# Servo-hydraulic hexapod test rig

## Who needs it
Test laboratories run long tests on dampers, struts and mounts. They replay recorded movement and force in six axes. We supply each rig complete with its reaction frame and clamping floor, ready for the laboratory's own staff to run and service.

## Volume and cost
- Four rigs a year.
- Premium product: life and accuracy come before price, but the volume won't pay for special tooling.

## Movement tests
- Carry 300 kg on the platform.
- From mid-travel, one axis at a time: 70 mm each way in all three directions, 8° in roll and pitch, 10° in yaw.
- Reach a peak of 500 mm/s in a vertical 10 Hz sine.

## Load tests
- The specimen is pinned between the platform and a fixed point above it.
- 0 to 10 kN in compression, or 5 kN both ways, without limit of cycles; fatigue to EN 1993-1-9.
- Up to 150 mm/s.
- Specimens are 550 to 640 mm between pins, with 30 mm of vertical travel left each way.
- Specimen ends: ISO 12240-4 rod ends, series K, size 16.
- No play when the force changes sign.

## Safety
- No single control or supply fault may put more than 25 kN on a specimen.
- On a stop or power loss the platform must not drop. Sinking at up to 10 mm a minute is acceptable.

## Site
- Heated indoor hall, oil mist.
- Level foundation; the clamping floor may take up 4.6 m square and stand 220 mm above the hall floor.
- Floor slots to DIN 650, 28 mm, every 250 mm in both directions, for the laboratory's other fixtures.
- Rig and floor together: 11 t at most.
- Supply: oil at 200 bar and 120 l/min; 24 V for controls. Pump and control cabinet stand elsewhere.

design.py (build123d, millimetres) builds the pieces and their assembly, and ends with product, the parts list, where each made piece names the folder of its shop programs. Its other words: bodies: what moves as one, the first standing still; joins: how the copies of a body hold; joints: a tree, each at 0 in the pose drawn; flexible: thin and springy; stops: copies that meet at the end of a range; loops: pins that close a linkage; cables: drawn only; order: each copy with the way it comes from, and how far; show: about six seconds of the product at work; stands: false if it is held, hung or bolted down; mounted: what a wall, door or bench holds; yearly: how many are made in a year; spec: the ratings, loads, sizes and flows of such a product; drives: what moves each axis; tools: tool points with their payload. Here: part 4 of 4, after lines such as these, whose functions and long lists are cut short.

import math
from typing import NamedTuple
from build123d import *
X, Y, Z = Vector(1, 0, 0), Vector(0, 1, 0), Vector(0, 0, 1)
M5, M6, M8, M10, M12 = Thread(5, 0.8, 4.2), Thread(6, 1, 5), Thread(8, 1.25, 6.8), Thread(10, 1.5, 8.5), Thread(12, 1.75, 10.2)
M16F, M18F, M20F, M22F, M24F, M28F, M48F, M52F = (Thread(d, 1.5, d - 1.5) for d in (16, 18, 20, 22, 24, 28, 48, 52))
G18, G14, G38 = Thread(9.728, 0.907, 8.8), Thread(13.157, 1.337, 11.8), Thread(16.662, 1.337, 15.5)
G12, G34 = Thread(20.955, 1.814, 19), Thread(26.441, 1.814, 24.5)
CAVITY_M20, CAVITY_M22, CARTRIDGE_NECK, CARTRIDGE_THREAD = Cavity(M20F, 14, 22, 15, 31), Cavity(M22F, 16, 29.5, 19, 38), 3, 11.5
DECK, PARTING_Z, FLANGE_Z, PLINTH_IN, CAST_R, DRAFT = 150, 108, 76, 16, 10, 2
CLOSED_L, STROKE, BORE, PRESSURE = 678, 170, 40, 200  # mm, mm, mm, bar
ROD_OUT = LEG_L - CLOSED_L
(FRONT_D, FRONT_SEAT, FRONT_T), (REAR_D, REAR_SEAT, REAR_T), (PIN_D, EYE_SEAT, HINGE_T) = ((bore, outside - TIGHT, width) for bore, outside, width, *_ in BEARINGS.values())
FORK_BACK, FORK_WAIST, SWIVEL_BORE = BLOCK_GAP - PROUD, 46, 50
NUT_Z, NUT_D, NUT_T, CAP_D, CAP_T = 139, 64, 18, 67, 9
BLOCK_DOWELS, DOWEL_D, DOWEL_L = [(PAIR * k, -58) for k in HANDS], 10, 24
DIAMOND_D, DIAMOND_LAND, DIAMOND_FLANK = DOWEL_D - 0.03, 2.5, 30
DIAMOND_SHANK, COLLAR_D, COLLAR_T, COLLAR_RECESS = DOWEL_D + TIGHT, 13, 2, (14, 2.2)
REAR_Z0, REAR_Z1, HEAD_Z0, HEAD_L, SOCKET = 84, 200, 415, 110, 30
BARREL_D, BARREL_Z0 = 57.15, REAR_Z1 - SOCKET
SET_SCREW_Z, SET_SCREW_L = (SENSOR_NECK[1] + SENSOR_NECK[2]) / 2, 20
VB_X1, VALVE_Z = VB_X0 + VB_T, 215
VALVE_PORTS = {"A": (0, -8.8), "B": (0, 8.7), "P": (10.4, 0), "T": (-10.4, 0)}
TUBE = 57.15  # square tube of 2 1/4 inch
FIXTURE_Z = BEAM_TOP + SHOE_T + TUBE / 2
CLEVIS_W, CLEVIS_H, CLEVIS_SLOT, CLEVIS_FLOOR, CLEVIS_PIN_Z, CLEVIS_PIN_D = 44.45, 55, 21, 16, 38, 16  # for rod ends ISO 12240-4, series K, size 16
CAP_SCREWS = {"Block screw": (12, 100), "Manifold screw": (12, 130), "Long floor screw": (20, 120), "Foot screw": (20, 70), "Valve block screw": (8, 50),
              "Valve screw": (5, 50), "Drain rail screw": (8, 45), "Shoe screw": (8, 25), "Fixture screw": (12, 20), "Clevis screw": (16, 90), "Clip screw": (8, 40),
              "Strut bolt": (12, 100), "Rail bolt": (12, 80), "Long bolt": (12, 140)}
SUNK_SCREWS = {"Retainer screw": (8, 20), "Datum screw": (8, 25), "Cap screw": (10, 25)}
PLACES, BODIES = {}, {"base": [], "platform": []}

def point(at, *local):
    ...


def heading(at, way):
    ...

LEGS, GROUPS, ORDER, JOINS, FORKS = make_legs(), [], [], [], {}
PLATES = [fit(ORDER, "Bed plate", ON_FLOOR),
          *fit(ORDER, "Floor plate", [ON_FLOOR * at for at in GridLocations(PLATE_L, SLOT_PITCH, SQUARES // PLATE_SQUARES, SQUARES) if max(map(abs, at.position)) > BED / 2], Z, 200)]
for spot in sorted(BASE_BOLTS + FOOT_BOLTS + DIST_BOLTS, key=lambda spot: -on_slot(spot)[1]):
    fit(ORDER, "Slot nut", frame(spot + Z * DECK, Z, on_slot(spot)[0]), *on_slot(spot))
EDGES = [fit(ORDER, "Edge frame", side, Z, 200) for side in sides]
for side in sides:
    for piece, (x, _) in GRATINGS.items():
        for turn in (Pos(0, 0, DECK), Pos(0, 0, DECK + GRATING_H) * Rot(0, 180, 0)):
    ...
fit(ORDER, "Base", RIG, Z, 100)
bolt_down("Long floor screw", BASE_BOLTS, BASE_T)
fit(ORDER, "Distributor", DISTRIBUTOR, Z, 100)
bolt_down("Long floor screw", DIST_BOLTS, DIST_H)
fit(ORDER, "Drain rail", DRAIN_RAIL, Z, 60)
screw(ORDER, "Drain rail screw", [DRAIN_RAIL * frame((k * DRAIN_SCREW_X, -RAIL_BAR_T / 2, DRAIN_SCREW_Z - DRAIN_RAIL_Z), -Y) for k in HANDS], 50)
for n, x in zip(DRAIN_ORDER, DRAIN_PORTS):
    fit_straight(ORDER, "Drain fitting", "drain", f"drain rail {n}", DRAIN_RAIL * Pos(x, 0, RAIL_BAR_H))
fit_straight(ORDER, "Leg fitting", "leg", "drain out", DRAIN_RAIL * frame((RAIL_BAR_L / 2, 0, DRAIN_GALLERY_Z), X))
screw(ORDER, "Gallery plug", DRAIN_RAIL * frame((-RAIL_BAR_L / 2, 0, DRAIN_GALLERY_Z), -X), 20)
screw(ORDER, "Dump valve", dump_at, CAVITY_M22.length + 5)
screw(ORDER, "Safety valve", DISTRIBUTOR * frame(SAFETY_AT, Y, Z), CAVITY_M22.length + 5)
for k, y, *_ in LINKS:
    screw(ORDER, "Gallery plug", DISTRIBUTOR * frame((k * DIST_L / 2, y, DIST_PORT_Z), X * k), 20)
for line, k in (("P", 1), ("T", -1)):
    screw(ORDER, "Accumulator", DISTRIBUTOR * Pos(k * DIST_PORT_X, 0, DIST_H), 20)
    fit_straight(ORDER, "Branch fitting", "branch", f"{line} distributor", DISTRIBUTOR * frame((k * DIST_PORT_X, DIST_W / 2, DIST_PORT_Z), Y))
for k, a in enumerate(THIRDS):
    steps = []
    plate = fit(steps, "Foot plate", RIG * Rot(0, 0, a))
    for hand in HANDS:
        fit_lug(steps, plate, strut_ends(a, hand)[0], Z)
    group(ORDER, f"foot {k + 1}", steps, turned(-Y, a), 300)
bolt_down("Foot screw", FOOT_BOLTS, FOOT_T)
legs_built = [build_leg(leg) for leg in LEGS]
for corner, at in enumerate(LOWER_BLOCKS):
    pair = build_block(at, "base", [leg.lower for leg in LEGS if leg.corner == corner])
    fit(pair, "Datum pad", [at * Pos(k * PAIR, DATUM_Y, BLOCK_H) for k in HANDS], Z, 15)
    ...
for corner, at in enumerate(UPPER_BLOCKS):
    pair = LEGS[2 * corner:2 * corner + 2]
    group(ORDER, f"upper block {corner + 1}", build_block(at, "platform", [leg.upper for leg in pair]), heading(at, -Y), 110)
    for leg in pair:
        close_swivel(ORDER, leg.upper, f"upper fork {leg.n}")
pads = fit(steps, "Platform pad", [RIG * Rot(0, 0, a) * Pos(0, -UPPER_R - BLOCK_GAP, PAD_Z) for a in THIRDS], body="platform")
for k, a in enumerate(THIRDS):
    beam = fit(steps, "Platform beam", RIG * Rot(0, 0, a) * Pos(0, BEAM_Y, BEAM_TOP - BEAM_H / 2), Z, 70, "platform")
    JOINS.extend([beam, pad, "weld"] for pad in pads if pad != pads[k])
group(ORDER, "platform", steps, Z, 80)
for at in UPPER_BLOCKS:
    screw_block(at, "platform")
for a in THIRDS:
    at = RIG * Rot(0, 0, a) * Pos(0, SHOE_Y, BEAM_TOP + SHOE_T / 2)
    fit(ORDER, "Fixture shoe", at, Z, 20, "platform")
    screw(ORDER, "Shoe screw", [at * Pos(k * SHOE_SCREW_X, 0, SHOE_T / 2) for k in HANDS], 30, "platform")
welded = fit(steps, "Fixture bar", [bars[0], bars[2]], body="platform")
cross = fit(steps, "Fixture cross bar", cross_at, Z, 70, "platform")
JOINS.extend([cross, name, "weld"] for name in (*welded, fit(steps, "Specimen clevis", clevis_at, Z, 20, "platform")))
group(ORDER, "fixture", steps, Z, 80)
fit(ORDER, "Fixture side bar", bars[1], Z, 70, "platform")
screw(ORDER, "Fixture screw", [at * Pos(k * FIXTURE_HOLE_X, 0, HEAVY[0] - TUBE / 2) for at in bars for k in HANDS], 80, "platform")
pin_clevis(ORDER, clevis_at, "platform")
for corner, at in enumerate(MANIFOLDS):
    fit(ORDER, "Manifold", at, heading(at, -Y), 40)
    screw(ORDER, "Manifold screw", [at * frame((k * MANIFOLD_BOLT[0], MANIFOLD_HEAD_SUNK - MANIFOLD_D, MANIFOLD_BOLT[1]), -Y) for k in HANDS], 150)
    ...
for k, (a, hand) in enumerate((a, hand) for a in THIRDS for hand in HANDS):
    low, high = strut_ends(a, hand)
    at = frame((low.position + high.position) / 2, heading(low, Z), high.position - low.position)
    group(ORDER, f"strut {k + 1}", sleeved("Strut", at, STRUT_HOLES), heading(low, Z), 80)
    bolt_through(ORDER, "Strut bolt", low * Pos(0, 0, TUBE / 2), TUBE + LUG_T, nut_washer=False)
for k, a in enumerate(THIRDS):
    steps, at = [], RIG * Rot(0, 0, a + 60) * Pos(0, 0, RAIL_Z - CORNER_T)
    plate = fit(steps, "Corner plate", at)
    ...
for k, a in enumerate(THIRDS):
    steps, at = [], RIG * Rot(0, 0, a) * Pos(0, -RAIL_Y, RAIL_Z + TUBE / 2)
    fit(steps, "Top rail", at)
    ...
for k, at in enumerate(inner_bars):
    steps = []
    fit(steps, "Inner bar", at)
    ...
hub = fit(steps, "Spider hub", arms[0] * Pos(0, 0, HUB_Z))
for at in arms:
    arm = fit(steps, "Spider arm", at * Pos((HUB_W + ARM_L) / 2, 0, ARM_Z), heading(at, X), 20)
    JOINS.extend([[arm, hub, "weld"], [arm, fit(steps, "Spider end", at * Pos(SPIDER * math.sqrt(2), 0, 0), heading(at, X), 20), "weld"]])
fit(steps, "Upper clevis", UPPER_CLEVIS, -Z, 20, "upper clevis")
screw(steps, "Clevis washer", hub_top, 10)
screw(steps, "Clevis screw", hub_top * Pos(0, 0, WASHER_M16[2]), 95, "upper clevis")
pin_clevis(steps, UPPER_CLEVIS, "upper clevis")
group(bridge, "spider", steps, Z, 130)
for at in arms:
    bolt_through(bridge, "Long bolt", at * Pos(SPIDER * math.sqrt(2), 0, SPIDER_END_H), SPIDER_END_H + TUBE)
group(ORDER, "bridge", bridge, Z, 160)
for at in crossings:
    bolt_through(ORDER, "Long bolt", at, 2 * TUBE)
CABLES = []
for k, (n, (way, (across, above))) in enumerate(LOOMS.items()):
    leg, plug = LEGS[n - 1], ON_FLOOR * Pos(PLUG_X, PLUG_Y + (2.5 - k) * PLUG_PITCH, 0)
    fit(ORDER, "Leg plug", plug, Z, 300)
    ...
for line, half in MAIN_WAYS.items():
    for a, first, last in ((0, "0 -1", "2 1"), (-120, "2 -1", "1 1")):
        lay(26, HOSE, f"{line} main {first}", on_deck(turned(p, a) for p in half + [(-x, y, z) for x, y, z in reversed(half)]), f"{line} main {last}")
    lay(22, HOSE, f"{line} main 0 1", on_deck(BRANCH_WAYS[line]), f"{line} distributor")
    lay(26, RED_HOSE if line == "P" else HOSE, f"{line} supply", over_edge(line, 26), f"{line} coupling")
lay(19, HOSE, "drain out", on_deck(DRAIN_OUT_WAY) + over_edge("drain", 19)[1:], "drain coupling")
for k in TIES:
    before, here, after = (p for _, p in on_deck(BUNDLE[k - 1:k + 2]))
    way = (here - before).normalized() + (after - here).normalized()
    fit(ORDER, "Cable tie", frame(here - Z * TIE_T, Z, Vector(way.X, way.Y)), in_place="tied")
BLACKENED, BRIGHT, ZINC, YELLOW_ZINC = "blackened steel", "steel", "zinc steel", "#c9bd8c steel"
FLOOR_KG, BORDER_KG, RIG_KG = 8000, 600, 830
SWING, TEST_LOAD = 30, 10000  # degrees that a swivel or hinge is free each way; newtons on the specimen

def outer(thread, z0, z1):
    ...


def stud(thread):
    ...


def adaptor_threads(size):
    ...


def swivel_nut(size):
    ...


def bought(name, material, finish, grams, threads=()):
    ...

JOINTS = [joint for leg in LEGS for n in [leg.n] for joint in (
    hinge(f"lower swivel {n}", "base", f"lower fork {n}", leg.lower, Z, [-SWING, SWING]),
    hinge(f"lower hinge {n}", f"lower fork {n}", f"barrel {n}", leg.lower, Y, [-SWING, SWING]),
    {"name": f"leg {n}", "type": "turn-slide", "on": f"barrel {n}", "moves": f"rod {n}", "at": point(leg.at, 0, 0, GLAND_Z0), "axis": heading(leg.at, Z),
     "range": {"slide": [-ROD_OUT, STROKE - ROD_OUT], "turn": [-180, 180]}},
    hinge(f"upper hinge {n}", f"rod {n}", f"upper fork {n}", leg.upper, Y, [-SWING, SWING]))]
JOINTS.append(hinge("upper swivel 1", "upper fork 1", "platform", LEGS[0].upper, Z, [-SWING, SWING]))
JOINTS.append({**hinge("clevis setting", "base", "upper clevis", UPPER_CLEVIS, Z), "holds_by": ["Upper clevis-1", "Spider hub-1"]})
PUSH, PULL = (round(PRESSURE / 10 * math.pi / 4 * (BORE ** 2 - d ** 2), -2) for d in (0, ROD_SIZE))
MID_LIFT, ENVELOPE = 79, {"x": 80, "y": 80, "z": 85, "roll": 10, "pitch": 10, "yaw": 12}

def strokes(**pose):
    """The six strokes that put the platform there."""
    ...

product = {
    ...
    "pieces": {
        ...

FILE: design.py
        "Pressure sensor": bought("pressure sensor 400 bar G1/4, overload 800 bar, 24 V 0.5 W, 4-20 mA", "stainless steel 304", "stainless steel", 80, stud(G14)),
        "Leg plug": bought("heavy-duty plug, 40 poles + PE, 10 A, with multi-cable gland", "aluminium", "grey paint", 350),
        "Coupling": bought("flat-face quick coupling ISO 16028, 250 bar", "steel", ZINC, 1100),
        "Return union": bought("hose union G1, open, DN16, 250 bar", "steel", ZINC, 450),
        "Drain union": bought("hose union G3/8, open, DN10", "steel", ZINC, 90),
        "Cable tie": bought("cable tie 5 x 300", "PA6", "black plastic", 3),
        "Load limiter": bought("relief valve cartridge M20 x 1.5, direct-acting, adjustable 20 to 210 bar, 60 l/min, with its two O-rings", "steel", ZINC, 150, [outer(M20F, -CARTRIDGE_THREAD, -CARTRIDGE_NECK)]),
        "Safety valve": bought("safety relief valve cartridge M22 x 1.5, side inlet, sealed at 230 bar, 120 l/min, with its two O-rings", "steel", ZINC, 200, [outer(M22F, -CARTRIDGE_THREAD, -CARTRIDGE_NECK)]),
        "Dump valve": bought("solenoid cartridge seat valve 2/2, normally open, M22 x 1.5, 24 V 20 W, 350 bar, with its two O-rings", "steel", "black paint", 600, [outer(M22F, -CARTRIDGE_THREAD, -CARTRIDGE_NECK)]),
        "Accumulator": bought("diaphragm accumulator 0.5 l, 250 bar", "steel", "#1b2447 paint", 2000, stud(G12)),
        "Pipe union": bought("cutting-ring stud coupling G1/4, 315 bar", "steel", ZINC, 60, stud(G14)),
        "Banjo": bought("banjo coupling with cutting ring and sealing edges, 315 bar", "steel", ZINC, 80),
        "Banjo bolt": bought("banjo bolt G1/4", "steel", ZINC, 50, stud(G14)),
        "Leg adaptor": bought("stud adaptor ISO 8434-1 G3/8 to M18 x 1.5, 400 bar", "steel", ZINC, 45, adaptor_threads("leg")),
        "Leg elbow": bought("hose elbow with swivel nut M18 x 1.5, DN10, 330 bar", "steel", ZINC, 140, swivel_nut("leg")),
        "Leg fitting": bought("hose fitting G3/8 DN10, 330 bar", "steel", YELLOW_ZINC, 130, stud(G38)),
        "Drain elbow": bought("hose elbow G1/8 DN4", "steel", ZINC, 30, stud(G18)),
        "Drain fitting": bought("hose fitting G1/8 DN4", "steel", ZINC, 25, stud(G18)),
        "Branch fitting": bought("hose fitting G1/2 DN12, 250 bar", "steel", ZINC, 200, stud(G12)),
        "Main adaptor": bought("stud adaptor ISO 8434-1 G3/4 to M30 x 2, 400 bar", "steel", YELLOW_ZINC, 130, adaptor_threads("main")),
        "Main elbow": bought("hose elbow with swivel nut M30 x 2, DN16, 250 bar", "steel", YELLOW_ZINC, 330, swivel_nut("main")),
        "Branch elbow": bought("hose elbow with swivel nut M30 x 2, DN12, 250 bar", "steel", YELLOW_ZINC, 300, swivel_nut("main")),
        "Supply fitting": bought("hose fitting G3/4 DN16, 250 bar", "steel", ZINC, 340, stud(G34)),
        "Bleed plug": bought("sealing plug DIN 908 G1/4", "steel", ZINC, 20, stud(G14)),
        "Limiter plug": bought("sealing plug DIN 908 G1/4", "steel", ZINC, 20, stud(G14)),
        "Lead plug": bought("sealing plug DIN 908 M16 x 1.5", "steel", ZINC, 25, stud(M16F)),
        "Gallery plug": bought("sealing plug DIN 908 G3/8", "steel", ZINC, 30, stud(G38)),
        "Main plug": bought("sealing plug DIN 908 G3/4", "steel", ZINC, 85, stud(G34)),
        "Dowel": {"bought": "ISO2338 10x24"},
        "Diamond dowel": bought(f"diamond locating pin, hardened and ground, shank {DOWEL_D} p6, collar {COLLAR_D} x {COLLAR_T}, head {DIAMOND_D:g} x {DOWEL_L / 2:g}", "steel", BRIGHT, 13),
        "Lock nut": {"bought": "ISO4035 M20x1.5"},
        "Nut": {"bought": "ISO7040 M12"},
        "Washer": {"bought": "ISO7089 M12"},
        "Set screw": {"bought": f"ISO4026 M{M6.d}x{SET_SCREW_L}"},
        "Clevis washer": {"bought": "ISO7089 M16"},
        "Floor washer": {"bought": "ISO7089 M20"},
        **{name: {"bought": f"ISO4762 M{d}x{length}", "finish": ZINC if name.endswith("bolt") or name.startswith("Cl") else BLACKENED} for name, (d, length) in CAP_SCREWS.items()},
        **{name: {"bought": f"ISO10642 M{d}x{length}"} for name, (d, length) in SUNK_SCREWS.items()},
    },
    "bodies": BODIES,
    "joins": JOINS,
    "joints": JOINTS,
    "loops": [{"between": [f"upper fork {leg.n}", "platform"], "at": point(leg.upper, 0, 0, z), "axis": heading(leg.upper, Z)}
              for leg in LEGS[1:] for z in (FORK_BACK + FRONT_T / 2, NUT_Z - REAR_T / 2)],
    "stops": [{"joint": f"leg {leg.n}.slide", "at": at, "between": [f"Piston-{leg.n}", f"{end}-{leg.n}"]} for leg in LEGS for at, end in ((-ROD_OUT, "Rear end"), (STROKE - ROD_OUT, "Gland"))],
    "drives": [{"joint": f"leg {leg.n}.slide", "by": [f"Barrel-{leg.n}", f"Piston-{leg.n}"], "rated": PULL, "peak": PUSH, "speed": 500} for leg in LEGS],
    # With the limiters at 210 bar the legs give 128 kN up, 65 kN down and 20 kN sideways, for fixtures that bear it; only the end cushions go beyond that pressure.
    # Under this truss, which yields at about 45 kN, the supply is turned down to 32 bar (accumulator charged to 25), at which the legs stall at 18.6 kN.
    #   The limiters are locked above it, at 34 bar (piston side) and 55 bar (rod side): whatever controller, spool or pump do, the specimen gets no more than about 20 kN.
    #   The 2:1 spool matches the piston's two areas, so a chamber's pressure is the same in either direction: the piston side works at 23 bar with 10 kN on the specimen
    #   and at 27 in the worst leg at x = 80, the rod side at 25 with 5 kN of pull. No limiter opens in a test, and 190 mm/s are left.
    # Truss and fixture bear 0 to 10 kN, or 5 kN both ways, without limit. Stress ranges, and the endurance limits of EN 1993-1-9, in MPa:
    #   top rail 63 and inner bar 46 at their reamed holes (66); spider 48 and cross bar 41 at their welds (52).
    "tools": [{"on": "Specimen clevis-1", "at": [0, 0, DECK + FIXTURE_Z + TUBE / 2 + CLEVIS_PIN_Z], "payload_kg": 300}],
    # Power unit and controller cabinet stand elsewhere: hoses end in a coupling or union, and each leg's cables in one plug.
    # Oil: 200 bar, 120 l/min from the pump, by the red hose and the mains to each valve; return and leak oil go back to the tank.
    #   That holds 500 mm/s on three legs; all six reach it as the peak of a sine (109 l/min on average) from 10 Hz, with the accumulator.
    # 24 V, 12 A from the cabinet, fused at 4 A a leg, with an earth core in each plug: six valve amplifiers (1.7 A each, 7 x 1 mm2; 10 V command, spool signal, enable),
    #   six stroke sensors (0.1 A, 8 x 0.25 mm2, to SSI inputs), twelve pressure sensors (4 x 0.25 mm2, to 4-20 mA inputs).
    # 10 V, 0.2 A from the bridge amplifiers: six load cells (6 x 0.14 mm2).
    # Stop: the cabinet's two-channel button drops the pump's contactor, the valves' enable and the dump valve's coil
    #   (24 V, 0.9 A, 3 x 0.75 mm2, in the plug of leg 4); the accumulator empties, and each valve springs to its shut position, which holds the leg.
    #   With the full payload the platform then creeps down at about 5 mm a minute, onto the cushions.
    "cables": CABLES,
    "order": GROUPS + ORDER,
    "stands": False,
    "mounted": [*PLATES, *EDGES],
    "show": [{"move": strokes(**pose), "seconds": 0.75} for pose in (
        dict(z=85), dict(x=80), dict(y=80), dict(roll=10), dict(pitch=10), dict(yaw=12), dict(x=-35, y=-25, roll=-3, yaw=-6), dict(z=-MID_LIFT))],
    "spec": {
        "grams": (RIG_KG + FLOOR_KG + BORDER_KG) * 1000,
        "volts": 24,
        "loads": [{"on": "Specimen clevis-1", "newtons": TEST_LOAD, "way": -Z}, {"on": "Upper clevis-1", "newtons": TEST_LOAD, "way": Z}, {"in": "Barrel-1", "bar": PRESSURE}],
        "flows": [{"of": "oil", "bar": PRESSURE, "in": point(LEGS[0].at, VB_X1 - 2, VALVE_PORTS[name][0], VALVE_Z + VALVE_PORTS[name][1]), "out": point(LEGS[0].at, 18, 0, z), "bore": 4.5}
                  for name, z in (("A", BARREL_Z0 + ROD_OUT / 2), ("B", HEAD_Z0))],
    },
}
